A marine research institute studies fish on the open seabed. It needs a tethered camera frame that hangs on the ship's wire, lands, and then films and listens for hours. The crew must aim the camera from the ship and know its direction at power-up, without a searching move. They photograph bait ahead of the frame and also take plan views straight down, with a size reference in the picture. Sound is recorded at two well-spaced points, away from rattles. A locator beacon must stand clear above the frame. The institute already owns the hydrophones and beacons, all 32 mm in diameter.

The institute's own workshop builds and repairs the frames. It welds and machines metal; its lathe spindle passes no stock wider than 100 mm, and two frames a year pay for no dedicated tooling. This is a middle-priced instrument: a lost dive costs more than a better seal, but special parts must earn their place.

| Target or limit | Value |
|---|---|
| Volume | 2 a year |
| Depth, sea water | 250 m, IP68 |
| Mass in air | at most 110 kg |
| Hoisting | 1.5 m/s, 2 g snatch, level within 3° |
| Length; height without lifting gear | at most 2.0 m; 1.1 m |
| Width at sea; through the hangar door | at most 3.4 m; 850 mm |
| Hydrophone spacing | at least 2.6 m |
| Bait ahead of frame, near the seabed | at least 500 mm |
| Camera aim | 150° to each side; 25° up to straight down; 24°/s |
| Spare payload at the camera | 3 kg |
| Light, aimed by hand on deck | level to 70° down |
| Ship's supply | 300 V DC, 320 W running, 500 W briefly |
| Ship's cables | umbilical 20 mm, pulling up to 500 N; sound cable 12 mm |

The designer's answer:

**What the winch, the stones and the depth ask**

1. **Load cases.** At the mass limit, a 2 g snatch is 110 × 9.81 × 2 = 2.16 kN. I use the same force for a landing on one stone. At 250 m the dry housings see 2.5 MPa.

**A box that the camera can turn inside**

2. **Open box, not a tripod.** A tripod is lighter, but its feet sink into mud and it leaves the camera exposed. A box lands on a closed ring of bottom tubes and guards what hangs inside. It measures 1,200 × 680 × 680 mm. The camera tray's farthest corner sweeps at most √(195² + 200²) = 279 mm about the pan axis, and the nearest posts stand 304 mm away. A box 100 mm narrower would bring them to 255 mm, and the tray would strike.

3. **40 × 40 × 2 mm tube in 316 stainless steel.** The longest span of a bottom rail is 795 mm between posts. A stone at its middle gives 2.16 kN × 795 / 4 = 429 N·m, or about 125 MPa on 3.5 cm³. Yield is about 205 MPa. A 30 mm tube of the same wall would reach about 235 MPa and bend. Bolts run in welded sleeves, so they cannot crush the walls. Holes let the tubes flood and drain.

4. **Hang it over its weight.** Four rope legs meet at x = 65 mm. I estimate the centre of gravity at x = 72 mm in air and 63 mm in water. The front legs carry about 1.0 kN each at the mass limit. With its 20 mm lever, that asks about 18 MPa at the eye's 32 × 6 mm foot. The rail's 2 mm wall beneath is weaker and needs a proof load. Six steel weights of 3.2 kg, two in front and four behind, balance the head, lamps and hoop. Each band lies in a groove of its weight and in notches of the channel, so even a slack band keeps the weight in place.

**Reaching out for sound and bait**

5. **One straight crossbar, not folding arms.** Hinges would rattle beside the hydrophones. A 3,000 mm aluminium tube carries them 2,900 mm apart and comes off with two M8 bolts for the door, once the hydrophones are unplugged and their leads untied. At 1.5 m/s its drag is about ½ × 1,025 × 1.5² × 0.04 × 2 = 92 N/m. On the 1.24 m overhang that makes 71 N·m, or 27 MPa across the bolt holes. The whole bar's 276 N also act 515 mm ahead of the bridle's apex: 142 N·m. With its weight about 0.8 m below the apex, the frame rights itself at 3° with at most 110 × 9.81 × 0.8 × sin 3° = 45 N·m, and with less in water, so I expect it to tip further. The bar must move back at least as far as the apex. Even then the hoop's drag ahead of the frame, about ½ × 1,025 × 1.5² × 0.02 × 1.2 = 28 N/m, asks about 45 N·m, more than 3° allows in water. The frame's rails, centred 65 mm behind the apex, give some of it back. So the bar's place has to be worked out from the drag of the whole frame, and the ballast balanced anew. After landing, the slack bridle would drop its steel links on the bar there and rattle, so a float must hold them up. Its lift has to be worked out from the weight of links, swivel, legs, cable grip, slack wire and slack umbilical in water. Glass-epoxy washers and spacers part the aluminium from the steel frame.

6. **A bolted bait hoop.** A 20 mm tube reaches 560 mm ahead to its centreline. Band clamps would lie under the rails on which the frame lands, so through bolts hold it.

**Turning the camera under pressure**

7. **Two equal oil-filled drives.** In a dry drive the shaft's lip seal would face 2.5 MPa. Here a spring compensator keeps the oil about 0.3 bar above the sea, so an ordinary 25 × 40 × 7 seal serves. One module design for pan and tilt halves the spares.

8. **Torque.** I take the tilting assembly, estimated at 5.4 kg, at the camera's height, 122 mm below the tilt axis: 6.5 N·m. The 3 kg payload, anywhere inside the tray's 195 mm sweep, adds at most 5.7 N·m. Together they ask at most 12.2 N·m in air. The motor gives 0.25 N·m × 100 × 70% = 17.5 N·m, and I rate the axis at 15.
   - A 2 g snatch asks 24.4 N·m, just over the reducer's rated 24. The stalled motor can push the axis to about 37; I rate the peak at 35. The maker must state what peak the reducer bears. If that is under 37, the driver needs a current limit or the axis a larger reducer. A test must then prove it.
   - The crossed roller bearing takes 176 N·m of tilting moment. In the snatch the pan axis asks at most 24.4 N·m + 59 N × 0.2 m = 36 N·m.
   - At 35 N·m the output key bears 3.5 kN on 12 × 2.5 mm, or 117 MPa.

9. **Absolute angle, no brake.** A rod from each output shaft carries a magnet through the hollow motor shaft to a 14-bit chip. This gives 360° / 16,384 = 0.022° as soon as power is on. A dry brake would not work in oil, so the drive holds the head. If power fails, a relay makes the tilt motor brake itself, and the tray sinks at up to 12° a second. It could pinch a hand on deck, so this stays open: the institute must say whether it can do without a brake that works in oil.

10. **Two parallel lasers, 200 mm apart,** sit in the same split blocks as the camera and give the scale. Looking straight down after landing, the window stands 270 mm above the seabed. Both dots are in the picture only if it spans about 2 × atan(100 / 270) = 41° in water. The camera block's angle has to be checked; if it is less, the lasers must sit closer.

**Dry electronics, wet leads**

11. **One main housing.** A 120 mm aluminium tube with 10 mm walls hangs under the spine. Its bored ends see about 18 MPa at depth. Its three boards and the 24 V converter withdraw with the rear lid, which also leads the converter's heat to the sea. The five small connectors have different pin counts, so no plug fits another port.

12. **Spare lead in a basket.** Head leads leave it through a notch and are tied above the tray's sweep. The umbilical's pull goes through a cable grip to a fifth eye, not to the plug. But 500 N upward there, 645 mm behind the apex, tip the frame with 323 N·m. The grip must hang from the master link instead. P-clips hold the sound cable.

13. **Corrosion.** A strap bonds the housing to the frame and its four zinc anodes. Head and lamps have no sure bond, so they carry six button anodes.

14. **Lamps.** Two 100 W halogen lamps sit behind 15 mm sight glasses rated at 40 bar. Slots in their brackets allow 80° of aim, and lock screws hold it.

**Making two a year**

- Frame: sawn and drilled tube, TIG welded. Brackets, basket and tray: laser-cut and bent sheet, which needs no dedicated tooling.
- Housings, shafts and lids: turned, then drilled or milled where needed. The seats that must align in each gear case and motor housing are cut in one chucking.
- The main tube does not pass the spindle. Each end gets a skimmed track for a steady rest.
- Sensor clamps, housing saddles and camera cradles: milled acetal, which neither corrodes nor scratches anodising.
- Bought: motors, reducers, bearings, seals, connectors, camera block, lasers, bulbs, glasses, compensator and rigging.

**Assembly and service**

1. Weld both side frames, then the cross members, spine, sleeves, eyes and channels.
2. Bolt on anodes and hoop; strap in the weights.
3. Build both drive modules on the bench.
4. Load the electronics into the housing, close and purge it, then band it under the spine and hang the basket.
5. Clamp in the pan module, then tilt module, yoke, tray and camera.
6. Fit compensator and lamps; fill and bleed the oil.
7. Add crossbar, mast, sensors, plugs, ties and bridle.

For service, two of their own screws jack out the lids and module caps.

**Check against the brief**

| Target | Verdict |
|---|---|
| 250 m | To be tested. The camera's acrylic window sees about 14 MPa over its 50 mm opening |
| 110 kg | Estimated at 90 kg; to be weighed |
| Hoisting | Level missed at 1.5 m/s, see points 5 and 12. To be tested: the rail walls under the eyes, and level with the bar and the grip moved, as hoop and head still drag ahead of the apex |
| Length, height | Met: 1.78 m without loose cables, 0.98 m |
| Width | Met: 3.0 m; 728 mm with the crossbar off |
| Hydrophone spacing | Met: 2.9 m |
| Bait | Met: 560 mm, with the hoop's centreline 20 mm above the ground |
| Beacon | Met: 195 to 295 mm above the top rails |
| Aim | Range met: ±170°, 30° up, 90° down |
| 24°/s | 400 rpm at the motor; to be tested in cold oil |
| 3 kg payload | Met: 12.2 of 15 N·m. A slipping strap could drop the payload on the crew, so it is bolted on: each front corner of the tray has two M6 holes. With its centre 40 mm ahead of the yoke's foot, a 2 g snatch puts 59 N × 40 mm = 2.36 N·m on a 60 mm strip of the 3 mm floor, or about 26 MPa. The payload must stay inside the tray's sweep |
| Light aim | Met: level to 80° down |
| Supply | Lamps 2 × 100 W and drives 2 × 24 W make 248 W, before boards, sensors and converter loss; to be tested. The worst peak is 15.8 A × 24 V = 379 W from the converter, or about 420 W from the ship with 40 W of loss, within the 500 W allowed |
| Ship's cables | Sizes met: grip and clips fit both. The grip is rated at 5 kN; once moved to the master link, its hold there is to be pull-tested |
| Cost | Not costed; bought parts and workshop hours must be priced before release |

Weak spots: looking straight down at pan 0, the camera sees the front ballast channel. Plan views therefore need the head turned aft, and the lamps set low before the dive. In air the lamps may only be flashed, because water cools them. Left on, they could burn the hands that aim them: each needs a thermal cut-out, which it still lacks. Loops of wire fill the room behind the socket, so the cut-out's place and wiring have to be worked out, and its setting found by a test in air.

For the buyer: the model that follows still shows the crossbar, bridle, cable grip and lamps as they were before these changes. All four hold up its release.

design.py (build123d, millimetres) builds the pieces and their assembly, and ends with product, the parts list, where each made piece names the folder of its shop programs. Its other words: bodies: what moves as one, the first standing still; joins: how the copies of a body hold; joints: a tree, each at 0 in the pose drawn; holds_by: the pair that keeps a setting, or hand, or load; stops: copies that meet at the end of a range; couples: gears, screws, belts and cables; cables: drawn only; order: each copy with the way it comes from, and how far; show: about six seconds of the product at work; yearly: how many are made in a year; spec: the ratings, loads, sizes and flows of such a product; drives: what moves each axis; tools: tool points with their payload; unit: two parts of one bought reducer or screw. Part 1 of 5:

FILE: design.py
"""Tethered seafloor camera frame with hydrophone crossbar, bait hoop and pan-and-tilt head.

+x is the front (the crossbar end), z is up, and the origin lies on the deck under the middle of the frame.
"""

import math
from functools import cache

from build123d import *


# ---------------------------------------------------------------- standard parts
PITCH = {3: 0.5, 4: 0.7, 5: 0.8, 6: 1, 8: 1.25}
CLEAR = {3: 3.4, 4: 4.5, 5: 5.5, 6: 6.6, 8: 9}
COUNTERBORE = {3: 6.5, 5: 10, 6: 11}
CAP_HEAD = {3: (5.5, 2.5), 4: (7, 3), 5: (8.5, 4), 6: (10, 5)}  # ISO 4762: head, key
HEX_HEAD = {5: (8, 3.5), 6: (10, 4), 8: (13, 5.3)}  # ISO 4017: across flats, height
LOCK_NUT = {5: (4.7, 6.2), 6: (5.2, 7), 8: (6.8, 9.2)}  # ISO 7040: hexagon, height
WASHER = {5: (5.3, 10, 1), 6: (6.4, 12, 1.6), 8: (8.4, 16, 1.6)}  # ISO 7089: bore, outside, thickness
PORT, PORT_PITCH, PORT_CORE, PORT_DEEP = 11.11, 1.27, 9.9, 14  # 7/16-20 UNF, the seat of a micro wet-mate bulkhead connector
MAIN_PORT, MAIN_PITCH, MAIN_CORE, MAIN_DEEP = 19.05, 1.5875, 17.5, 18  # 3/4-16 UNF, for the umbilical
PLUG, PLUG_PITCH, PLUG_CORE, PLUG_DEEP = 8, 1, 7, 10  # M8 x 1, DIN 7604 plugs and oil fittings
DEEP = {"lid": 15, "sink": 12, "bond": 12, "spline": 7, "cup": 6.6, "hub screw": 12, "hub": 9.5, "case": 13, "plate": 8, "nose": 10, "stud": 14,
        "strap": 16, "eye": 10, "button": 10, "camera": 12, "sled": 8, "socket": 6, "reflector": 8.5,
        "lamp": 11.5}  # depths of the blind threads
DOWEL, DOWEL_TIGHT, DOWEL_SLIP, DOWEL_OUT, DOWEL_DEEP = 5, 4.98, 5.1, 5, 6  # ISO 2338: its two holes, how far it stands out, a blind hole's depth
SERRATED = (4.3, 7, 0.5)  # M4 washer whose teeth bite through anodising
BOND_TERMINAL, EARTH_TAG = (6.4, 10, 1.7, 23, 5.5), (4.3, 8, 1.6, 18, 4.2)  # ring terminals M6 and M4: hole, palm, its thickness, length, barrel
CORD, GLAND_DEEP, GLAND_WIDE = 2, 1.5, 2.7  # small O-rings and their grooves
LEAD_IN = 0.5
SIDES = (-1, 1)

# ---------------------------------------------------------------- welded frame
LENGTH, WIDTH, HEIGHT = 1200, 680, 680
TUBE, TUBE_R = 40, 4
WALL = 2
SIDE_Y, END_X, LOW_Z, TOP_Z = (WIDTH - TUBE) / 2, (LENGTH - TUBE) / 2, TUBE / 2, HEIGHT - TUBE / 2  # tube centres
CROSS_L, POST_L, SPINE_L = WIDTH - 2 * TUBE, HEIGHT - 2 * TUBE, LENGTH - 2 * TUBE
POST_X = (440, -355)
SPINE_W = 60
FLOOD, FLOOD_END = 8, 70  # flood holes and their distance from a tube's end
GUSSET, GUSSET_T, GUSSET_CLIP = 110, 3, 10
EYE_X = (340, -440)
EYE_W, EYE_T, EYE_RISE, EYE_HOLE = 32, 6, 20, 14  # for a 10 mm shackle
HANGER_L = 100
BOND_X = -420  # the bolt that takes the bonding strap
POST_TAPE_Z = 460
SLEEVES = {5: (8, 1), 6: (10, 1.5), 8: (12, 1.5)}  # tube and wall of the sleeves that keep a bolt from crushing a rail
TIE_W, TIE_T, TIE_HOLE, TIE_RISE = 4.8, 1.3, 7, 6  # cable ties, and the hole for one above the hanger's mouth
SLEEVE_HOLE = {d: outside + 0.2 for d, (outside, _) in SLEEVES.items()}

# ---------------------------------------------------------------- hoop, ballast, anodes
HOOP_D, HOOP_WALL, HOOP_R = 20, 2.5, 70
HOOP_FRONT, HOOP_BACK, HOOP_Y = 1160, -30, (WIDTH + HOOP_D) / 2
HOOP_BOLT_X = (50, 500)
CHANNEL_X = (230, -165)
CHANNEL_L, CHANNEL_W, CHANNEL_H, CHANNEL_T = 640, 100, 32, 3
WEIGHT_L, WEIGHT_W, WEIGHT_H = 115, 80, 45
WEIGHT_Y = (-195, -65, 65, 195)
BALLAST = [(0, y) for y in (WEIGHT_Y[0], WEIGHT_Y[-1])] + [(1, y) for y in WEIGHT_Y]  # channel and place: two in front, four behind
BAND_W, BAND_T = 12.7, 0.7  # worm-drive band clamps
NOTCH_W, NOTCH_DEEP, WEIGHT_GROOVE = 14, 8, 5  # a band lies in both, so that even a slack one keys its weight to the channel
ANODE_X, ANODE_L, ANODE_H, ANODE_T, ANODE_PITCH = (-275, -100), 120, 35, 20, 60
ANODE_BOLT_X = [x + s * ANODE_PITCH / 2 for x in ANODE_X for s in SIDES]
BUTTON_D, BUTTON_T = 25, 12  # small anodes on head and lamps, which have no sure bond to the frame

# ---------------------------------------------------------------- crossbar, hydrophones, mast
BAR_PAD, BAR_PAD_D = 2, 30  # washers that insulate the aluminium bar from the steel frame
BAR_L, BAR_Z = 3000, HEIGHT + BAR_PAD + TUBE / 2
BAR_BOLT_Y = 260
BAR_VENT_Y = (450, 750, 1050)  # trapped air would reflect sound
PHONE_Y, PHONE_D, PHONE_L, PHONE_TOP = 1450, 32, 140, 805
CERAMIC, BOOT_BORE, BOOT_DEEP, PHONE_BASE, PHONE_TAIL, POST_D, PREAMP_Z, PREAMP_L = 25.4, 27, 132, 70, 12, 20, 12, 50
SLEEVE_D, SLEEVE_BORE = 36, 31  # rubber, stretched onto the sensor
CLAMP_L, CLAMP_H, CLAMP_AXIS, CLAMP_PITCH, CLAMP_R, CLAMP_SLIT = 64, 40, 24, 48, 2, 6
PHONE_BOLT_Y = [s * PHONE_Y + t * CLAMP_PITCH / 2 for s in SIDES for t in SIDES]
PHONE_X = LENGTH / 2 - TUBE - CLAMP_AXIS
TAPE_W, TAPE_T, PHONE_LEAD = 18, 0.4, 6
TAPE_Y, LAST_TAPE_Y = (360, 800, 1290), 1395
END_TAPE_W = 16
MAST_Y, MAST_W, MAST_T, MAST_R, MAST_H, MAST_FOOT = -50, 40, 8, 16, 240, 80
MAST_BOLT_Y = (-85, -115)
MAST_HEAD_Z = HEIGHT + MAST_H - CLAMP_H / 2
PINGER_L, PINGER_TOP = 100, 975
LOGGER_D, LOGGER_L, LOGGER_STUD = 32, 80, 7

# ---------------------------------------------------------------- main housing and basket
HOUSING_D, HOUSING_BORE, HOUSING_L, HOUSING_REAR = 120, 100, 580, -395
LINER_T, LINER_W = 2, 60
SADDLE_X, SADDLE_T, SADDLE_W, SADDLE_WEB, SADDLE_DROP, SADDLE_EAR = (45, -340), 20, 128, 12, 40, 34
BAND_X = (15, -310)
SADDLE_SEAT, SADDLE_NOTCH = HOUSING_D / 2 + LINER_T + SADDLE_WEB, SPINE_W + 0.4
HOUSING_Z = HEIGHT - TUBE - SADDLE_SEAT
SEAL_BORE, SEAL_DEEP = 102, 27
STEADY_D, STEADY_L = HOUSING_D - 0.5, 38  # each end is skimmed round, for the lathe's steady rest
LID_T, LID_SPIGOT, LID_PCD, LID_SCREWS, JACK_FIRST = 12, 25, 111, 6, 90
BIG_CORD, BIG_GLAND_D, BIG_GLAND_WIDE, BIG_GLAND_Z = 3.5, 96.5, 4.7, (2.5, 9.5)  # a lid screw, as a jack, lifts both clear
PORT_R, PORT_FIRST, PORT_STEP = 40, -30, 60  # 20 between the locking sleeves; the sixth place, below, takes the bonding strap
PORT_PINS = {"Drive": 6, "Hydrophone": 5, "Lamp": 4, "Sound": 3, "Camera": 8}  # no plug fits another port
MESH_X, MESH_TOP, MESH_T, MESH_PITCH, MESH_WIRE, MESH_COLUMNS, MESH_ROWS = -147.5, 640, 3, 40, 4, 11, 9
MESH_L, MESH_MARGIN, MESH_FLOOR, MESH_TAB = MESH_COLUMNS * MESH_PITCH + MESH_WIRE, 18, 62, 24
MESH_DROP = MESH_ROWS * MESH_PITCH + MESH_MARGIN
END_BAR, END_GAP, END_HORN = 14, 3, 25  # the frames that close the basket: bar, gap round the housing, top under its axis
LEAD_WAY = (44, 22)  # width and depth of the notch under the housing by which the head's leads leave; a plug passes it

# the electronics carriage, measured from the rear lid's inner face
SINK_L, SINK_W, SINK_H, SINK_TOP, SINK_FOOT, SINK_DECK, SINK_RIB, SINK_R = 186, 56, 25, -13, 15, 12, 24, 4
SINK_SCREW, EARTH = (21, -31.5), (23, 20)  # y and z of the screws into the lid; x and y of the earth screw
CARRIAGE_REAR, CARRIAGE_END, CARRIAGE_W, CARRIAGE_T, CARRIAGE_TOP, DISC_SCREW_Z = 152, 500, 84, 3, 14, 4
CARRIAGE_FLOOR, CARRIAGE_SCREW_X, CARRIAGE_SCREW_Y = SINK_TOP + CARRIAGE_T, (160, 178), 20
PROBE_X = 300
DISC_D, DISC_T, DISC_VENT, DISC_VENT_R = 99, 15, 20, 30
BRICK_X, BRICK_L, BRICK_W, BRICK_H, BRICK_EAR, BRICK_HOLES = 90, 117, 56, 13, 7, (106, 46)
BOARD_T, BOARD_W, BOARD_R, BOARD_INSET, BOARD_HOLE, BOARD_RISE = 1.6, 76, 3, 4.5, 3.2, 8
BOARDS = {"Power board": (251, 130), "Control board": (363, 80), "Signal board": (448, 70)}  # middle, length
SOCKETS = {  # keyed, upright, about the middle of each board
    "Power board": {"supply": (-57, 0), "right lamp": (40, -31), "left lamp": (40, 31), "pan": (44, -20), "tilt": (44, 20),
                    "control": (59, -8), "signal": (59, 12)},
    "Control board": {"link": (-33, -8), "ship": (-16, 27), "leak": (0, -31), "oil": (14, -24), "lasers": (30, -14), "zoom": (20, 30)},
    "Signal board": {"supply": (-28, 12), "right": (-12, -22), "left": (-12, 24), "camera": (26, 5), "sound": (10, 31), "picture": (26, -10)},
    "Driver board": {"supply": (0, -21), "motor": (-11, 0), "hall": (11, 0)},
}
CONTACT_H = 6  # a lead ends in its crimp contact, so high over the board

# ---------------------------------------------------------------- drive module, the same for pan and tilt
# z = 0 is the circular spline's seat
MODULE_D, MODULE_BORE, MODULE_PCD, MODULE_SCREWS = 90, 68, 80, 6
SPIGOT_D, SPIGOT_L = MODULE_BORE - 0.06, 10
CENTRING_D = MODULE_BORE - 0.02  # the motor's spigot: with plate and bearings it keeps the motor shaft within 0.025 of the gear's axis
CASE_TOP, CASE_FLANGE, CASE_ROOM, NOSE_D, NOSE_END, NOSE_LIP = 22, -12, 47, 72, -66, 32
RATIO, SPLINE_D, SPLINE_W, SPLINE_PCD, SPLINE_SCREWS, SPLINE_PILOT = 100, 60, 6.5, 54, 12, 6  # strain wave cup set 17
TEETH_D, CUP_END, CUP_BOSS, CUP_BOSS_T, CUP_BORE, CUP_PCD, CUP_SCREWS = 43.18, -21.4, 27.2, 3.6, 10, 19, 6
WAVE_HUB, WAVE_TOP, WAVE_BORE, WAVE_SET_Z = 18.8, 11.1, 10, 8.8
WAVE_CLIP = (9.6, 1.1, 1)  # DIN 471 10: groove, its width, ring
RING_T, CUP_PILOT = 3, 2
OUT_BEARING, OUT_BEARING_Z = (30, 55, 10, 42.1, 3.8), -38  # crossed rollers: bore, outside, width, the rollers' circle, roller
TIGHT = 0.005  # the inner rings on their shafts
OUT_TOP, OUT_SEAT, OUT_SHOULDER = OUT_BEARING_Z + OUT_BEARING[2], OUT_BEARING[1] + 0.01, 37
SHAFT_NUT, SHAFT_PITCH, SHAFT_THREAD, SHAFT_RELIEF = (45, 38, 7), 1.5, 8.5, 2.5  # KM 6, DIN 981: outside, face, height
NOSE_SPIGOT, NOSE_PCD, NOSE_SCREWS, NOSE_SINK, NOSE_GLAND = 8, 63, 8, 3.5, 2.5
NOSE_JOINT, NOSE_FIRST = OUT_BEARING_Z - NOSE_SPIGOT, 180 / NOSE_SCREWS
NOSE_GAP = 0.5  # the case ends so far short of the nose cap, whose spigot so presses the bearing's split ring shut
CASE_END = NOSE_JOINT + NOSE_GAP
NOSE_DOWEL, NOSE_DOWEL_TIGHT, NOSE_DOWEL_SLIP = 4, 3.98, 4.1  # it clocks the cap, and so the stops
SEAL_D, SEAL_W, SEAL_Z = 40, 7, -63
TRACK_D, TRACK_NOSE, TRACK_TAPER = 24.9, 22.4, 3.4  # ground to h11; its 20 degree lead-in
STUB_D, PILOT_D, PILOT_L, PILOT_PLAY = 20, 30, 3, 0.05
HUB_D, HUB_TOP, HUB_FACE, HUB_PCD = 64, -67, -85, 46
HUB_END = HUB_FACE - PILOT_L
SHAFT_END = HUB_END + 0.5  # short of the hub, so that the washer draws the hub home
RETAINER_D, RETAINER_T, SUNK_HEAD = 28, 6, 13.44  # ISO 10642 M6
KEY_B, KEY_L, KEY_Z, KEY_SEAT, KEY_WAY = 6, 18, -77, 3.5, 2.8  # DIN 6885 A
STOP_R, STOP_PIN, STOP_PIN_L, STOP_OUT, STOP_SLOT, STOP_DEEP = 26, 6, 14, 4, 6.4, 4
STOP_HOLE, STOP_HOLE_DEEP = STOP_PIN - 0.02, STOP_PIN_L - STOP_OUT + 0.5
PAN_RANGE, TILT_UP, TILT_DOWN = 170, 30, 90
STOP_ANGLES = ([0], [TILT_DOWN - PAN_RANGE, PAN_RANGE - TILT_UP])  # one pin for pan; two shorten the same groove's travel for tilt
STOP_ARC = PAN_RANGE - math.degrees((STOP_SLOT - STOP_PIN) / 2 / STOP_R)
MOTOR_FRONT, MOTOR_GLAND_Z, MOTOR_WALL, MOTOR_TOP = 11.5, 15, 22, 88
ROTOR_BEARING, FRONT_BEARING_Z, BEARING_LIP = (12, 24, 6, 15.8), 14, 20  # 6901
STATOR_Z, STATOR_D, STATOR_L, STATOR_BORE, WINDING_H, WINDING_ROOM = 28, 50, 8, 35, 4, 48.4  # frameless motor 50 x 8
ROTOR_SEAT, STATOR_SEAT = ROTOR_BEARING[1] + 0.01, STATOR_D + 0.05  # the outer rings slide in H7 seats, the stator is bonded
ROTOR_BORE, ROTOR_GAP, ROTOR_L, ROTOR_COLLAR, ROTOR_NECK = 26, 0.6, 12, 29, 15
ROTOR_Z, ROTOR_START, ROTOR_END, ROTOR_WAY = STATOR_Z - 2, -2.5, 53, 7
ROD_D, ROD_FOOT, ROD_TOP = 6, 10, 59.2  # it leads the output's angle through the motor; its magnet runs 1.6 under the encoder chip
LEAD_R, LEAD_ANGLES, HALL_AT, LEAD_STUB = 21.1, (0, 6, 12), 180, 15
PLUG_WAY, PLUG_WAY_R = (17, 6), 21  # slots in bearing plate and driver board, which the motor's JST PH plugs pass
TOP_SIDE = -90  # this side lies in the saddle, and is uppermost in the tilt module
OIL_HOLE, OIL_HOLE_R, GALLERY_R, GALLERY_AT = 4, 21.5, 29, TOP_SIDE + 15  # by these the air of every room rises to the bleed plug
PLATE_Z, PLATE_T, PLATE_PCD, PLATE_FIRST = 45, 9, 58, 30
PLATE_SEAT, PLATE_PLAY = 66, 0.02  # smaller than the bore, so that the plate drops freely as far as its seat
PRELOAD = (20.2, 23.6, 0.3, 1.2)  # wave washer behind the rear bearing: bore, outside, sheet, working height
MAGNET_D, MAGNET_H, MAGNET_POCKET = 4, 4, 4.1
DRIVER_D, DRIVER_Z = 66, PLATE_Z + PLATE_T + BOARD_RISE
CAP_T, CAP_BOSS_D, CAP_BOSS_H, CAP_ROOM_D, CAP_ROOM = 8, 16, 4, 58, 6  # the room in the cap takes the supply lead's service loop
CAP_PORT_R, CAP_LEAD_AT, BLEED_R = 22, -30, 27
CAP_TOP = MOTOR_TOP + CAP_T

# ---------------------------------------------------------------- pan-and-tilt head
PAN_X, TILT_Z, TILT_POSE = 370, 375, 8
BLOCK_L, BLOCK_W, BLOCK_H, BLOCK_SCREW, BLOCK_SEAT = 124, 50, 57, (106, 26), 8  # split clamp round a module
STRAP_H, STRAP_SIDE, STRAP_FLAT, STRAP_SEAT, BLOCK_SPLIT = 55, 24, 50, 15, 1
BLOCK_AT = 50  # where the clamp sits along the module
DOWEL_PITCH, BUTTON_X = 40, -49  # two dowels run through each saddle, from its module into the hanger or the pan hub
TIE_EYE_X, TIE_EYE, TIE_EYE_Z, TIE_EYE_STUD = 53, (7.5, 2), 10, 8  # the screw eye to which the leads are tied on the pan link
PAN_Z = TILT_Z + BLOCK_H - HUB_FACE
HANGER_X, HANGER_TOP = PAN_X - BLOCK_H - TUBE / 2, HEIGHT - TUBE - PAN_Z - BLOCK_AT  # its top, above its bolt square
YOKE_Y = BLOCK_AT - HUB_FACE
YOKE_T, YOKE_R, YOKE_HEAD, YOKE_W, YOKE_FOOT, YOKE_BOLT, YOKE_BUTTON_Z = 5, 8, 64, 80, 46, (50, 33), -90
BUSH_T, JOURNAL_D, JOURNAL_PLAY, STUD_D, STUD_THREAD, TOMMY = 12, 16, 0.1, 20, 13, 6
STUD_L = YOKE_Y - BUSH_T - 0.5 - (CAP_TOP - BLOCK_AT)
STUD_END, STUD_RELIEF = STUD_L + BUSH_T + YOKE_T + 2, 2.5
TRAY_L, TRAY_W, TRAY_H, TRAY_T, TRAY_DROP = 400, 150, 45, 3, 180  # it clears posts and basket by 25 at every pan and tilt
TRAY_FLOOR = TRAY_T - TRAY_DROP
PAYLOAD_X, PAYLOAD_Y = 62, (140, 180)  # bolt holes for extra payload, in the tray's front corners
CRADLE_X, CRADLE_L, CRADLE_T, CRADLE_AXIS, CRADLE_BOLT_Y = 40, 250, 20, 55, 66
CRADLE_CHAMFER, CRADLE_THREAD, SPLIT = 25, 20, 0.5  # each half stops SPLIT short of the axis
CAMERA_Z = TRAY_FLOOR + CRADLE_AXIS
CAMERA_REAR, CAMERA_L, CAMERA_ROOM, APERTURE = -55, 160, 133, 50
CAMERA_PLUG_AT, CAMERA_BUTTON_Y = 150, -23  # the plug lies flat on the cap, so that it passes under the fixed leads
CAMERA_PURGE_AT, CAMERA_DRIER, CAMERA_DRIER_Z = 40, (30, 22, 10), 22  # the port by which it is leak-tested and filled with dry gas
WINDOW_T, WINDOW_PLAY, WINDOW_RING, BEZEL_T, BEZEL_BORE = 12, 0.3, 56, 6, 56
SLED_L, SLED_W, SLED_T, SLED_FLOOR, SLED_TOP, SLED_SCREW = 120, 36, 1.5, -21, -7, (24, -12)
BLOCK_CAMERA, BLOCK_CAMERA_Z, BLOCK_CAMERA_SCREWS = (40, 42, 80), 38, (55, 100)
LASER_Y, LASER_D, LASER_L, LASER_REAR = 100, 25, 140, -60
COMPENSATOR_D, COMPENSATOR_L, COMPENSATOR_X, NIPPLE_R, NIPPLE_L = 50, 90, 510, 14, 8
COMPENSATOR_Z = HEIGHT - TUBE - COMPENSATOR_D / 2

# ---------------------------------------------------------------- lamps
LAMP_X, LAMP_Y, LAMP_Z, LAMP_POSE = 485, 130, 572, 15
LAMP_DOWN = 80  # the lowest aim lights the seabed under the camera for the plan view
LAMP_BIGHT_Y = 165  # the loose bight behind each lamp gives its lead the slack for that aim
LAMP_D, LAMP_L, LAMP_PITCH, LAMP_THREAD, LAMP_RELIEF = 70, 90, 1.5, 14, 3
LAMP_PORT_Y, LAMP_BUTTON_Y = -9, 18  # on the rear face
LAMP_PIVOT, LAMP_LOCK, LAMP_FLATS, LAMP_FLAT_L = 62, 18, 68, 36  # the lock screw stands LAMP_LOCK ahead of the pivot
BULB_ROOM, BULB_DEEP, SOCKET_ROOM, SOCKET_DEEP, SOCKET_H, SOCKET_PITCH, SOCKET_SINK = 52, 34, 30, 52, 12, 21, 4
WIRING_DEEP = 75  # behind the socket lie the wires' joints and their service loop
BOWL_D, BOWL_TOP, BOWL_RIM, BOWL_DEEP, BOWL_R, BOWL_HOLE = 50, -0.5, -1, 27, 50, 14
REFLECTOR_PLAY, REFLECTOR_PITCH, REFLECTOR_SEAT = 0.2, 41, -16
BULB_D, BULB_L, BULB_PIN, BULB_PINS = 11.5, 36.5, 1.25, 6.35  # halogen capsule GY6.35
GLASS_D, GLASS_T, GLASS_RING, GLASS_PLAY = 63, 15, 56, 0.4  # DIN 7080 sight glass for 40 bar
GUARD_D, GUARD_SKIRT, GUARD_LIP, GUARD_BORE, GUARD_CORE, GUARD_STEP = 85, 13, 5, 54, 68.4, 5
SPANNER_PITCH, SPANNER_HOLE, SPANNER_DEEP = 70, 5, 5  # for a face pin spanner
BRACKET_T, BRACKET_H, BRACKET_R, BRACKET_PITCH = 3, 36, 27, 34
BRACKET_BOLT_Y = [s * LAMP_Y + t * BRACKET_PITCH / 2 for s in SIDES for t in SIDES]
BRACKET_GAP = LAMP_FLATS + 2 * WASHER[6][2]

# ---------------------------------------------------------------- bridle
APEX, WIRE_LEAN = Vector(65, 0, 1115), 28  # over the centre of gravity, x = 72 in air and 63 in water: the frame lands on its rails, not on the hoop
MASTER, SUB_LINK, THIMBLE, BOW, SWIVEL_EYE = (40, 7), (28, 6), (17, 4), (18, 5), (20, 6)  # ring radius, wire radius
ROPE_D = 10
JAW, SHACKLE_PIN, SHACKLE_EAR, SHACKLE_L = 16, 12, 24, 48
SWIVEL_D, SWIVEL_L = 30, 45

# ---------------------------------------------------------------- cables
UMBILICAL_D, AUDIO_D, LEAD_D, HOSE_D = 20, 12, 8, 6
UMBILICAL_WAY = [Vector(-670, 0, HOUSING_Z), Vector(-670, 120, 860), Vector(-500, 10, 1130), Vector(-612, 0, 1296), Vector(-790, 0, 1460)]
GRIP_Y, GRIP_AT, GRIP_L, GRIP_D, GRIP_WIRE = 160, 102, 100, 23, 5  # its eye on the rear rail; the mesh along the second run
SEIZING_AT, SEIZING_W, SEIZING_PITCH = 130, 38, (UMBILICAL_D + AUDIO_D) / 2 + 0.2  # tape that joins the audio cable to the umbilical's last run
TIE_X, LAMP_TIE_X = (-385, -120, 440), 190
HOUSING_TIE_X = (100, 175)  # they hold the head's three leads under the housing, above the tray's sweep
BUNDLE_W, BUNDLE_H = 10, 30  # two leads and a hose in a row cross the pan axis
TILT_LOOP, TILT_LOOP_Y = 46, 105  # radius and place of the loose turn round the idler stud
LASER_LEAD_D = 5
# P-clips: cable, width, band, lining, bend, screw hole, its distance from the cable, the legs' end
RAIL_CLIP, ARM_CLIP = (AUDIO_D, 15, 1, 1.8, 1.5, 6.4, 15, 22.5), (LEAD_D, 10, 1.2, 0, 1, 4.4, 12, 17)
CLIP_GAP, CLIP_RIM, CLIP_LIP = 0.2, 1.2, 0.8  # between the legs; the lining beside and over the band
RAIL_CLIP_Y = (115, 55)  # screws of the audio cable's clips, under and on the rear rail
ARM_CLIP_X, SPLICE_X, SPLICE_SCREW_X = 18, (-34, 2), (-17, -5)  # on the idler arm's inner face
SPLICE_TOP, SPLICE_LOW, SPLICE_MOUTH, SPLICE_LASERS = 8, -20, 8, (-15, -8)  # measured from the camera's lead
TRAY_TIE_X, TRAY_TIE_Y, TRAY_LEAD_X = -62, (90, -50), -70  # the far laser's lead lies along the tray's rear edge
COIL_X, COIL_Y, COIL_Z, COIL_R, COIL_TURNS, COIL_PITCH = -390, 260, 425, 215, 2.5, 13  # spare audio cable, under the left top rail
HANK_AT, HANK_WAIST, HANK_LOOPS = 200, 110, (66, 54, 44)  # more of it, lashed to the left rear leg of the bridle


# ================================================================ features that many pieces share
UP = (Align.CENTER, Align.CENTER, Align.MIN)
DOWN = (Align.CENTER, Align.CENTER, Align.MAX)


def half_section(*corners):
    """Half the section of a round piece about z, from corners (diameter, z) or (diameter, z, chamfer)."""
    points = [Vector(c[0] / 2, c[1]) for c in corners]
    outline = []
    for k, (corner, p) in enumerate(zip(corners, points)):
        if len(corner) == 3:
            outline += [p + (q - p).normalized() * corner[2] for q in (points[k - 1], points[(k + 1) % len(points)])]
        else:
            outline.append(p)
    with BuildSketch(Plane.XZ) as section:
        Polygon(*outline, align=None)
    return section.sketch


def gland(d, low, bore=MODULE_BORE, deep=GLAND_DEEP, wide=GLAND_WIDE):
    """The corners of an O-ring groove in a spigot of diameter d that seals in that bore."""
    root = bore - 2 * deep
    return [(d, low), (root, low), (root, low + wide), (d, low + wide)]


def polar(r, angle):
    return r * math.cos(math.radians(angle)), r * math.sin(math.radians(angle))


def drilled_depth(d, deep):
    """How deep the core hole under a blind thread goes."""
    return deep + 3 * PITCH[d]


def tapped(d, deep):
    """Blind tapped holes at the current locations."""
    Hole(d / 2, deep)
    Hole(round(d - PITCH[d], 1) / 2, drilled_depth(d, deep))


def blind(d, deep):
    """Plain blind holes at the current locations, which end in the drill's point."""
    Hole(d / 2, deep)
    with Locations((0, 0, -deep)):
        Cone(0, d / 2, 0.3 * d, align=DOWN, mode=Mode.SUBTRACT)


def port(d, core, deep):
    """Tapped ports at the current locations; the core hole goes right through."""
    Hole(d / 2, deep)
    Hole(core / 2)


def under(z):
    """A face at height z that looks down."""
    return Location((0, 0, z), (180, 0, 0))


def box_section(w, h):
    """Hollow section across x: w along y, h along z."""
    with BuildSketch(Plane.YZ) as section:
        RectangleRounded(w, h, TUBE_R)
        RectangleRounded(w - 2 * WALL, h - 2 * WALL, TUBE_R - WALL, mode=Mode.SUBTRACT)
    return section.sketch


def mitres(length):
    """Side view of a tube with both ends mitred, long side down."""
    with BuildSketch(Plane.XZ) as outline:
        Polygon((-length / 2 - 1, -TUBE / 2 - 1), (length / 2 + 1, -TUBE / 2 - 1),
                (length / 2 - TUBE - 1, TUBE / 2 + 1), (TUBE + 1 - length / 2, TUBE / 2 + 1), align=None)
    return outline.sketch


def flood_places(length, *uprights):
    """Near both ends of a tube, and at each upright that is welded to it and breathes through it."""
    return [(x, 0) for x in (FLOOD_END - length / 2, length / 2 - FLOOD_END, *uprights)]


def flood_holes(length, *uprights):
    """They go through the upper and the lower wall: air leaves by one, water by the other."""
    with Locations(*flood_places(length, *uprights)):
        Hole(FLOOD / 2)


def cross_holes(xs, d):
    """Holes along y through both walls."""
    with Locations(*[Location((x, 0, 0), (90, 0, 0)) for x in xs]):
        Hole(d / 2)


def tangent(start, centre, r, side):
    """Where a line from `start` touches a circle: side 1 passes it counter-clockwise."""
    span = start - centre
    return centre + span.normalized().rotate(Axis.Z, side * math.degrees(math.acos(r / span.length))) * r


def bent_section(plane, corners, t, r=None):
    """Section of a bent sheet, from the corners of its outer face, which turns left; the inner radius is r, or one thickness."""
    r = r or t
    points = [Vector(*c) for c in corners]
    lefts = [Vector(0, 0, 1).cross(b - a).normalized() * t for a, b in zip(points, points[1:])]
    inner = [points[0] + lefts[0], *(p + a + b for p, a, b in zip(points[1:-1], lefts, lefts[1:])), points[-1] + lefts[-1]]
    with BuildSketch(plane) as section:
        Polygon(*points, *inner[::-1], align=None)
        for bends, radius in ((points[1:-1], r + t), (inner[1:-1], r)):
            fillet([v for v in section.vertices() if any((Vector(v) - p).length < 1e-3 for p in bends)], radius)
    return section.sketch


# ================================================================ welded frame: tubes lie along x about their middle
def make_bottom_rail():
    with BuildPart() as rail:
        extrude(box_section(TUBE, TUBE), LENGTH / 2, both=True)
        extrude(mitres(LENGTH), TUBE, both=True, mode=Mode.INTERSECT)
        flood_holes(LENGTH, *POST_X)
        cross_holes([*HOOP_BOLT_X, *ANODE_BOLT_X], SLEEVE_HOLE[6])
    return rail.part


def make_top_rail():
    with BuildPart() as rail:
        extrude(box_section(TUBE, TUBE), LENGTH / 2, both=True)
        extrude(mitres(LENGTH), TUBE, both=True, mode=Mode.INTERSECT)
        flood_holes(LENGTH, *POST_X)
    return rail.part


def make_corner_post():
    """It floods and drains through its mitres."""
    with BuildPart() as post:
        extrude(box_section(TUBE, TUBE), HEIGHT / 2, both=True)
        extrude(mitres(HEIGHT), TUBE, both=True, mode=Mode.INTERSECT)
    return post.part


def make_strut():
    """The mid posts and the two lower cross rails have one length."""
    with BuildPart() as strut:
        extrude(box_section(TUBE, TUBE), POST_L / 2, both=True)
        flood_holes(POST_L)
    return strut.part


def make_front_rail():
    with BuildPart() as rail:
        extrude(box_section(TUBE, TUBE), CROSS_L / 2, both=True)
        flood_holes(CROSS_L)
        cross_holes(BRACKET_BOLT_Y, SLEEVE_HOLE[6])
        with GridLocations(2 * BAR_BOLT_Y, 0, 2, 1):
            Hole(SLEEVE_HOLE[8] / 2)
    return rail.part


def make_rear_rail():
    with BuildPart() as rail:
        extrude(box_section(TUBE, TUBE), CROSS_L / 2, both=True)
        flood_holes(CROSS_L)
        with Locations(*[(y, 0) for y in (*MAST_BOLT_Y, *RAIL_CLIP_Y)]):
            Hole(SLEEVE_HOLE[6] / 2)
    return rail.part


def make_spine():
    with BuildPart() as spine:
        extrude(box_section(SPINE_W, TUBE), SPINE_L / 2, both=True)
        flood_holes(SPINE_L, HANGER_X)
        cross_holes([*SADDLE_X, BOND_X], SLEEVE_HOLE[6])
    return spine.part


def make_hanger():
    """A stub of spine tube, open below, that carries the pan module. Its bolt square is at x = 0."""
    with BuildPart() as hanger:
        extrude(box_section(SPINE_W, TUBE).moved(Pos(HANGER_TOP - HANGER_L, 0, 0)), HANGER_L)
        with PolarLocations(HUB_PCD / 2, 4, 45):
            Hole(SLEEVE_HOLE[5] / 2)
        with Locations(under(-TUBE / 2)):
            with GridLocations(DOWEL_PITCH, 0, 2, 1):
                Hole(DOWEL_SLIP / 2, 2 * WALL)
        with Locations((HANGER_TOP - HANGER_L + TIE_RISE, 0, TUBE / 2)):
            Hole(TIE_HOLE / 2, 2 * WALL)
    return hanger.part


def bolt_sleeve(d):
    outside, wall = SLEEVES[d]
    with BuildSketch() as section:
        Circle(outside / 2)
        Circle(outside / 2 - wall, mode=Mode.SUBTRACT)
    return section.sketch


def make_small_sleeve():
    with BuildPart() as sleeve:
        extrude(bolt_sleeve(5), TUBE / 2, both=True)
    return sleeve.part


def make_middle_sleeve():
    with BuildPart() as sleeve:
        extrude(bolt_sleeve(6), TUBE / 2, both=True)
    return sleeve.part


def make_long_sleeve():
    with BuildPart() as sleeve:
        extrude(bolt_sleeve(6), SPINE_W / 2, both=True)
    return sleeve.part


def make_large_sleeve():
    with BuildPart() as sleeve:
        extrude(bolt_sleeve(8), TUBE / 2, both=True)
    return sleeve.part


def make_gusset():
    with BuildPart() as gusset:
        with BuildSketch():
            Polygon((GUSSET_CLIP, 0), (GUSSET, 0), (GUSSET, GUSSET_T), (GUSSET_T, GUSSET), (0, GUSSET), (0, GUSSET_CLIP), align=None)
        extrude(amount=GUSSET_T)
    return gusset.part


def make_lifting_eye():
    with BuildPart() as eye:
        with BuildSketch():
            Rectangle(EYE_W, EYE_RISE, align=(Align.CENTER, Align.MAX))
            Circle(EYE_W / 2)
            Circle(EYE_HOLE / 2, mode=Mode.SUBTRACT)
        extrude(amount=EYE_T / 2, both=True)
    return eye.part


def make_ballast_channel():
    w = CHANNEL_W / 2
    with BuildPart() as channel:
        extrude(bent_section(Plane.YZ, [(-w, CHANNEL_H), (-w, 0), (w, 0), (w, CHANNEL_H)], CHANNEL_T), CHANNEL_L / 2, both=True)
        with Locations(*[(y, 0, CHANNEL_H) for y in WEIGHT_Y]):
            Box(NOTCH_W, CHANNEL_W, NOTCH_DEEP, align=DOWN, mode=Mode.SUBTRACT)
    return channel.part


# ================================================================ what is bolted and strapped to the frame
def make_ballast_weight():
    with BuildPart() as weight:
        Box(WEIGHT_L, WEIGHT_W, WEIGHT_H)
        with Locations((0, 0, WEIGHT_H / 2)):
            Box(NOTCH_W, WEIGHT_W, WEIGHT_GROOVE, align=DOWN, mode=Mode.SUBTRACT)
    return weight.part


def make_hoop():
    with BuildPart() as hoop:
        with BuildLine() as path:
            FilletPolyline((HOOP_BACK, -HOOP_Y), (HOOP_FRONT, -HOOP_Y), (HOOP_FRONT, HOOP_Y), (HOOP_BACK, HOOP_Y), radius=HOOP_R)
        with BuildSketch(Plane((HOOP_BACK, -HOOP_Y, 0), z_dir=(1, 0, 0))):
            Circle(HOOP_D / 2)
            Circle(HOOP_D / 2 - HOOP_WALL, mode=Mode.SUBTRACT)
        sweep(path=path.line)
        cross_holes(HOOP_BOLT_X, CLEAR[6])
    return hoop.part


def make_crossbar():
    with BuildPart() as bar:
        extrude(box_section(TUBE, TUBE), BAR_L / 2, both=True)
        with GridLocations(2 * BAR_BOLT_Y, 0, 2, 1):
            Hole(SLEEVE_HOLE[8] / 2)
        cross_holes(PHONE_BOLT_Y, CLEAR[5])
        with Locations(*[Location((x, TUBE / 2, 0), (-90, 0, 0)) for x in PHONE_BOLT_Y]):
            Hole(SLEEVE_HOLE[5] / 2, 2 * WALL)  # the spacers go in from the side that the clamps cover
        with Locations(*[(s * y, 0) for s in SIDES for y in BAR_VENT_Y]):
            Hole(FLOOD / 2)
    return bar.part


def make_sensor_clamp():
    """A slit block; the sensor stands along z, and the bolt at +x crosses the slit."""
    with BuildPart() as clamp:
        with BuildSketch():
            RectangleRounded(CLAMP_L, 2 * CLAMP_AXIS, CLAMP_R)
            Circle(SLEEVE_D / 2, mode=Mode.SUBTRACT)
            Rectangle(CLAMP_L, CLAMP_SLIT, align=(Align.MIN, Align.CENTER), mode=Mode.SUBTRACT)
        extrude(amount=CLAMP_H / 2, both=True)
        cross_holes([s * CLAMP_PITCH / 2 for s in SIDES], CLEAR[5])
    return clamp.part


def make_sensor_sleeve():
    with BuildPart() as sleeve:
        Cylinder(SLEEVE_D / 2, CLAMP_H)
        Hole(SLEEVE_BORE / 2)
    return sleeve.part


def make_mast():
    """The foot lies on z = 0 and points to -y; the upright's outer face is y = 0."""
    with BuildPart() as mast:
        extrude(bent_section(Plane.YZ, [(-MAST_FOOT, 0), (0, 0), (0, MAST_H)], MAST_T, MAST_R), MAST_W / 2, both=True)
        with BuildSketch(Plane.XZ):
            with Locations((0, MAST_H - CLAMP_H / 2)):
                RectangleRounded(CLAMP_L, CLAMP_H, 4)
        extrude(amount=MAST_T)
        with Locations(Plane.XZ * Pos(0, MAST_H - CLAMP_H / 2, MAST_T)):
            Hole(6 / 2, MAST_T)  # tapped M6 for the logger
            with GridLocations(CLAMP_PITCH, 0, 2, 1):
                Hole(CLEAR[5] / 2, MAST_T)
        with Locations(*[(0, y - MAST_Y, MAST_T) for y in MAST_BOLT_Y]):
            Hole(CLEAR[6] / 2, MAST_T)
    return mast.part


def make_housing_saddle():
    """Seen along the housing, whose axis is the origin; the notch takes the spine."""
    seat = SADDLE_SEAT
    with BuildPart() as saddle:
        with BuildSketch():
            with Locations((0, seat - SADDLE_DROP)):
                Rectangle(SADDLE_W, SADDLE_DROP + SADDLE_EAR, align=(Align.CENTER, Align.MIN))
            with Locations((0, seat + TUBE / 2)):
                RectangleRounded(SADDLE_NOTCH, TUBE, TUBE_R, mode=Mode.SUBTRACT)
            Circle(HOUSING_D / 2 + LINER_T, mode=Mode.SUBTRACT)
        extrude(amount=SADDLE_T / 2, both=True)
        with Locations(Location((0, seat + TUBE / 2, 0), (0, 90, 0))):
            Hole(CLEAR[6] / 2)
    return saddle.part


def make_basket_side():
    """Its top edge is z = 0, its outer face y = 0."""
    cell, rise = MESH_PITCH - MESH_WIRE, TOP_Z - MESH_TOP
    with BuildPart() as side:
        extrude(bent_section(Plane.YZ, [(0, 0), (0, -MESH_DROP), (MESH_FLOOR, -MESH_DROP)], MESH_T), MESH_L / 2, both=True)
        with BuildSketch(Plane.XZ):
            with Locations(*[(x - MESH_X, rise) for x in SADDLE_X]):
                Rectangle(MESH_TAB, rise, align=(Align.CENTER, Align.MAX))
                Circle(MESH_TAB / 2)
                Circle(CLEAR[6] / 2, mode=Mode.SUBTRACT)
        extrude(amount=-MESH_T)
        with BuildSketch(Plane.XZ):
            with Locations((0, -(MESH_ROWS * MESH_PITCH + MESH_WIRE) / 2)):
                with GridLocations(MESH_PITCH, MESH_PITCH, MESH_COLUMNS, MESH_ROWS):
                    Rectangle(cell, cell)
        extrude(amount=-MESH_T, mode=Mode.SUBTRACT)
        with BuildSketch(Plane.XY.offset(-MESH_DROP)):
            with Locations((0, MESH_FLOOR - MESH_WIRE - cell / 2)):
                with GridLocations(MESH_PITCH, 0, MESH_COLUMNS, 1):
                    Rectangle(cell, cell)
        extrude(amount=MESH_T, mode=Mode.SUBTRACT)
    return side.part


def make_basket_end():
    """It squares the basket, and stays clear of the housing, whose axis is the origin."""
    floor, sill = MESH_TOP - MESH_DROP + MESH_T - HOUSING_Z, HOUSING_D / 2 + LEAD_WAY[1]
    with BuildPart() as end:
        with BuildSketch() as outline:
            with Locations((0, floor)):
                Rectangle(SADDLE_W, -floor - END_HORN, align=(Align.CENTER, Align.MIN))
            chamfer(outline.vertices().group_by(Axis.Y)[0], 2 * MESH_T)
            Circle(HOUSING_D / 2 + END_GAP, mode=Mode.SUBTRACT)
            RectangleRounded(LEAD_WAY[0], 2 * sill, 8, mode=Mode.SUBTRACT)
            with Locations((0, (floor - sill) / 2)):
                RectangleRounded(SADDLE_W - 2 * END_BAR, -floor - sill - 2 * END_BAR, 8, mode=Mode.SUBTRACT)
        extrude(amount=MESH_T / 2, both=True)
    return end.part


# ================================================================ main housing
def make_housing_tube():
    with BuildPart() as tube:
        revolve(half_section((STEADY_D, 0, LEAD_IN), (STEADY_D, STEADY_L), (HOUSING_D, STEADY_L + 1), (HOUSING_D, HOUSING_L - STEADY_L - 1),
                             (STEADY_D, HOUSING_L - STEADY_L), (STEADY_D, HOUSING_L, LEAD_IN), (SEAL_BORE, HOUSING_L, 1),
                             (SEAL_BORE, HOUSING_L - SEAL_DEEP), (HOUSING_BORE, HOUSING_L - SEAL_DEEP - 1),
                             (HOUSING_BORE, SEAL_DEEP + 1), (SEAL_BORE, SEAL_DEEP), (SEAL_BORE, 0, 1)), Axis.Z)
        with Locations(under(0), Pos(0, 0, HOUSING_L)):
            with PolarLocations(LID_PCD / 2, LID_SCREWS):
                tapped(4, DEEP["lid"])
    return tube.part


def lid_section():
    """z = 0 lies on the tube's end; the spigot with its two seals points down."""
    d, deep = SEAL_BORE - 0.06, (SEAL_BORE - BIG_GLAND_D) / 2
    glands = [c for z in BIG_GLAND_Z[::-1] for c in gland(d, -z - BIG_GLAND_WIDE, SEAL_BORE, deep, BIG_GLAND_WIDE)]
    return half_section((0, -LID_SPIGOT), (d, -LID_SPIGOT, 1), *glands, (d, 0), (HOUSING_D, 0), (HOUSING_D, LID_T, 0.8), (0, LID_T))


def lid_holes(pcd=LID_PCD, screws=LID_SCREWS):
    """At the current location: the screw holes, and two threads in which two of those screws jack the lid out of its bore."""
    with PolarLocations(pcd / 2, screws):
        Hole(CLEAR[4] / 2)
    with PolarLocations(pcd / 2, 2, JACK_FIRST):
        Hole(4 / 2)  # tapped M4


def make_front_lid():
    with BuildPart() as lid:
        revolve(lid_section(), Axis.Z)
        with Locations((0, 0, LID_T)):
            port(PLUG, PLUG_CORE, PLUG_DEEP)  # for the nitrogen purge
            lid_holes()
    return lid.part


PORT_PLACES = {kind: polar(PORT_R, PORT_FIRST + k * PORT_STEP) for k, kind in enumerate(PORT_PINS)}
BOND_PLACE = (0, -PORT_R)
SINK_SCREWS = [(s * SINK_SCREW[0], SINK_SCREW[1]) for s in SIDES]


def make_rear_lid():
    """Its inner face and the bonding strap's seat are left bare, for heat and for the earth."""
    with BuildPart() as lid:
        revolve(lid_section(), Axis.Z)
        with Locations((0, 0, LID_T)):
            port(MAIN_PORT, MAIN_CORE, MAIN_DEEP)
            with Locations(*PORT_PLACES.values()):
                port(PORT, PORT_CORE, PORT_DEEP)
            with Locations(BOND_PLACE):
                tapped(6, DEEP["bond"])
            lid_holes()
        with Locations(*[Pos(x, y) * under(-LID_SPIGOT) for x, y in SINK_SCREWS]):
            tapped(6, DEEP["sink"])
    return lid.part


def board_holes(name):
    """The four screws of a board, about its middle."""
    return [(s * (BOARDS[name][1] / 2 - BOARD_INSET), t * (BOARD_W / 2 - BOARD_INSET)) for s in SIDES for t in SIDES]


BOARD_POSTS = [(BOARDS[name][0] + x, y) for name in BOARDS for x, y in board_holes(name)]
BRICK_SCREWS = [(BRICK_X + s * BRICK_HOLES[0] / 2, t * BRICK_HOLES[1] / 2) for s in SIDES for t in SIDES]
DISC_SCREWS = [(s * CARRIAGE_SCREW_Y, DISC_SCREW_Z) for s in SIDES]
CARRIAGE_SCREWS = [(x, s * CARRIAGE_SCREW_Y) for x in CARRIAGE_SCREW_X for s in SIDES]


def make_heat_sink():
    """It stands on the rear lid, x = 0, and leads the converter's heat into it: 0.7 K/W to the sea, 26 K at full load."""
    with BuildPart() as sink:
        with Locations((0, 0, SINK_TOP)):
            Box(SINK_L, SINK_W, SINK_H, align=(Align.MIN, Align.CENTER, Align.MAX))
        with BuildSketch(Plane.XY.offset(SINK_TOP - SINK_DECK)):  # the key reaches the screws along these rebates
            with Locations(*[(SINK_FOOT, s * (SINK_RIB + SINK_W) / 2) for s in SIDES]):
                RectangleRounded(2 * SINK_L, SINK_W, SINK_R, align=(Align.MIN, Align.CENTER))
        extrude(amount=-SINK_H, mode=Mode.SUBTRACT)
        with Locations(*[Location((0, y, z), (0, -90, 0)) for y, z in SINK_SCREWS]):
            Hole(CLEAR[6] / 2, SINK_FOOT)
        with Locations(*BRICK_SCREWS):
            Hole(3 / 2)  # tapped M3
        with Locations(*CARRIAGE_SCREWS, EARTH):
            Hole(4 / 2)  # tapped M4
    return sink.part


def make_carriage():
    """It runs along x from the heat sink to the disc; the housing's axis is the x axis."""
    with BuildPart() as carriage:
        section = bent_section(Plane.XZ, [(CARRIAGE_REAR, SINK_TOP), (CARRIAGE_END, SINK_TOP), (CARRIAGE_END, CARRIAGE_TOP)], CARRIAGE_T)
        extrude(section, CARRIAGE_W / 2, both=True)
        with Locations(*[Location((CARRIAGE_END, y, z), (0, 90, 0)) for y, z in DISC_SCREWS]):
            Hole(CLEAR[6] / 2, CARRIAGE_T)
        with Locations(*CARRIAGE_SCREWS):
            Hole(CLEAR[4] / 2)
        with Locations(*BOARD_POSTS):
            Hole(3 / 2)  # tapped M3
    return carriage.part


def make_carriage_disc():
    with BuildPart() as disc:
        revolve(half_section((0, 0), (DISC_D, 0, 1), (DISC_D, DISC_T, 1), (0, DISC_T)), Axis.Z)
        with Locations(*DISC_SCREWS):
            Hole(6 / 2)  # tapped M6
        with GridLocations(0, 2 * DISC_VENT_R, 1, 2):
            Hole(DISC_VENT / 2)  # the purge gas passes here
    return disc.part


def board_outline(name):
    with BuildSketch() as outline:
        RectangleRounded(BOARDS[name][1], BOARD_W, BOARD_R)
        with Locations(*board_holes(name)):
            Circle(BOARD_HOLE / 2, mode=Mode.SUBTRACT)
    return outline.sketch


def make_power_board():
    with BuildPart() as board:
        extrude(board_outline("Power board"), BOARD_T)
    return board.part


def make_control_board():
    with BuildPart() as board:
        extrude(board_outline("Control board"), BOARD_T)
    return board.part


def make_signal_board():
    with BuildPart() as board:
        extrude(board_outline("Signal board"), BOARD_T)
    return board.part

# ================================================================ drive module, in the module's coordinates
def make_gear_case():
    with BuildPart() as case:
        revolve(half_section((OUT_SEAT, CASE_END, 1), (NOSE_D, CASE_END, LEAD_IN), (NOSE_D, CASE_FLANGE), (MODULE_D, CASE_FLANGE, 1),
                             (MODULE_D, CASE_TOP, LEAD_IN), (MODULE_BORE, CASE_TOP, 1), (MODULE_BORE, SPLINE_PILOT),
                             (SPLINE_D, SPLINE_PILOT, LEAD_IN), (SPLINE_D, 0), (CASE_ROOM, 0, LEAD_IN), (CASE_ROOM, OUT_TOP),
                             (OUT_SEAT, OUT_TOP)), Axis.Z)
        with PolarLocations(SPLINE_PCD / 2, SPLINE_SCREWS):
            tapped(3, DEEP["spline"])
        with PolarLocations(MODULE_PCD / 2, MODULE_SCREWS):
            Hole(CLEAR[4] / 2)
        with Locations(under(CASE_END)):
            with PolarLocations(NOSE_PCD / 2, NOSE_SCREWS, NOSE_FIRST):
                tapped(3, DEEP["nose"])
        with Locations(Pos(0, NOSE_PCD / 2) * under(CASE_END)):
            blind(NOSE_DOWEL_TIGHT, DOWEL_DEEP)
    return case.part


def make_nose_cap():
    """It clamps the output bearing's outer ring, and holds the lip seal and the stop pins."""
    spigot, floor = OUT_SEAT - 0.04, OUT_BEARING_Z - SHAFT_THREAD - 1
    with BuildPart() as cap:
        revolve(half_section((NOSE_LIP, NOSE_END), (NOSE_D, NOSE_END, LEAD_IN), (NOSE_D, NOSE_JOINT, LEAD_IN), (spigot, NOSE_JOINT),
                             *gland(spigot, NOSE_JOINT + NOSE_GLAND, OUT_BEARING[1]), (spigot, OUT_BEARING_Z, LEAD_IN),
                             (CASE_ROOM, OUT_BEARING_Z, 0.3), (CASE_ROOM, floor), (SEAL_D, floor, 0.8), (SEAL_D, SEAL_Z), (NOSE_LIP, SEAL_Z)), Axis.Z)
        with Locations(under(NOSE_END)):
            with PolarLocations(NOSE_PCD / 2, NOSE_SCREWS, NOSE_FIRST):
                CounterBoreHole(CLEAR[3] / 2, COUNTERBORE[3] / 2, NOSE_SINK, NOSE_JOINT - NOSE_END)
        with Locations((0, NOSE_PCD / 2, NOSE_JOINT)):
            blind(NOSE_DOWEL_SLIP, DOWEL_DEEP)
        with Locations(*[Pos(*polar(STOP_R, a)) * under(NOSE_END) for angles in STOP_ANGLES for a in angles]):
            Hole(STOP_HOLE / 2, STOP_HOLE_DEEP)
    return cap.part


def make_output_shaft():
    """A lock nut clamps the bearing's inner ring against its collar."""
    nut, seat, stub, pilot = OUT_BEARING[0], OUT_BEARING[0] + TIGHT, STUB_D - 0.02, CUP_BORE - 0.02
    start, top = OUT_BEARING_Z - SHAFT_THREAD, CUP_END + CUP_PILOT
    run_out, root, relief = TRACK_D - 1, nut - 1.5 * SHAFT_PITCH, OUT_BEARING_Z - 1
    with BuildPart() as shaft:
        revolve(half_section((0, SHAFT_END), (stub, SHAFT_END, LEAD_IN), (stub, HUB_TOP), (TRACK_NOSE, HUB_TOP), (TRACK_D, HUB_TOP + TRACK_TAPER),
                             (TRACK_D, start - SHAFT_RELIEF), (run_out, start - SHAFT_RELIEF), (run_out, start), (nut, start, 1),
                             (nut, relief), (root, relief), (root, relief + SHAFT_RELIEF), (seat, relief + SHAFT_RELIEF), (seat, OUT_TOP),
                             (OUT_SHOULDER, OUT_TOP), (OUT_SHOULDER, CUP_END - 1, LEAD_IN), (CUP_BOSS, CUP_END - 1), (CUP_BOSS, CUP_END),
                             (pilot, CUP_END), (pilot, top, LEAD_IN), (0, top)), Axis.Z)
        with Locations((0, 0, top)):
            blind(DOWEL_TIGHT, ROD_FOOT + 1)
        with Locations((0, 0, CUP_END)):
            with PolarLocations(CUP_PCD / 2, CUP_SCREWS):
                tapped(5, DEEP["cup"])
        with Locations(under(SHAFT_END)):
            tapped(6, DEEP["hub screw"])
        with BuildSketch(Plane.YZ.offset(STUB_D / 2 - KEY_SEAT)):
            with Locations((0, KEY_Z)):
                SlotOverall(KEY_L, KEY_B, rotation=90)
        extrude(amount=KEY_B, mode=Mode.SUBTRACT)
    return shaft.part


def make_encoder_rod():
    """Pressed into the output shaft, it holds the magnet under the driver board: the axis knows its angle as soon as it has power."""
    seat = CUP_END + CUP_PILOT
    with BuildPart() as rod:
        revolve(half_section((0, seat - ROD_FOOT), (DOWEL, seat - ROD_FOOT, LEAD_IN), (DOWEL, seat), (ROD_D, seat), (ROD_D, ROD_TOP, 0.3),
                             (0, ROD_TOP)), Axis.Z)
        with Locations((0, 0, ROD_TOP)):
            Hole(MAGNET_POCKET / 2, MAGNET_H)
    return rod.part


def make_cup_ring():
    """It spreads the screws' force over the flexspline's boss."""
    with BuildPart() as ring:
        revolve(half_section((CUP_BORE, 0), (CUP_BOSS, 0, 0.3), (CUP_BOSS, RING_T, 0.3), (CUP_BORE, RING_T)), Axis.Z)
        with PolarLocations(CUP_PCD / 2, CUP_SCREWS):
            Hole(CLEAR[5] / 2)
    return ring.part


def make_output_hub():
    pilot = PILOT_D - PILOT_PLAY
    with BuildPart() as hub:
        revolve(half_section((STUB_D, HUB_END, 0.3), (pilot, HUB_END, LEAD_IN), (pilot, HUB_FACE), (HUB_D, HUB_FACE, LEAD_IN),
                             (HUB_D, HUB_TOP, LEAD_IN), (STUB_D, HUB_TOP, 0.3)), Axis.Z)
        with BuildSketch(Plane.XY.offset(HUB_TOP)):
            Rectangle(STUB_D / 2 + KEY_WAY, KEY_B, align=(Align.MIN, Align.CENTER))
        extrude(amount=HUB_END - HUB_TOP, mode=Mode.SUBTRACT)
        with BuildSketch(Plane.XY.offset(HUB_TOP)):  # the stop pin runs in this groove
            with BuildLine(mode=Mode.PRIVATE) as way:
                CenterArc((0, 0), STOP_R, -STOP_ARC, 2 * STOP_ARC)
            SlotArc(way.line.edge(), STOP_SLOT)
        extrude(amount=-STOP_DEEP, mode=Mode.SUBTRACT)
        with Locations(under(HUB_FACE)):
            with PolarLocations(HUB_PCD / 2, 4, 45):
                tapped(5, DEEP["hub"])
            with GridLocations(DOWEL_PITCH, 0, 2, 1):
                blind(DOWEL_SLIP, DOWEL_DEEP)
    return hub.part
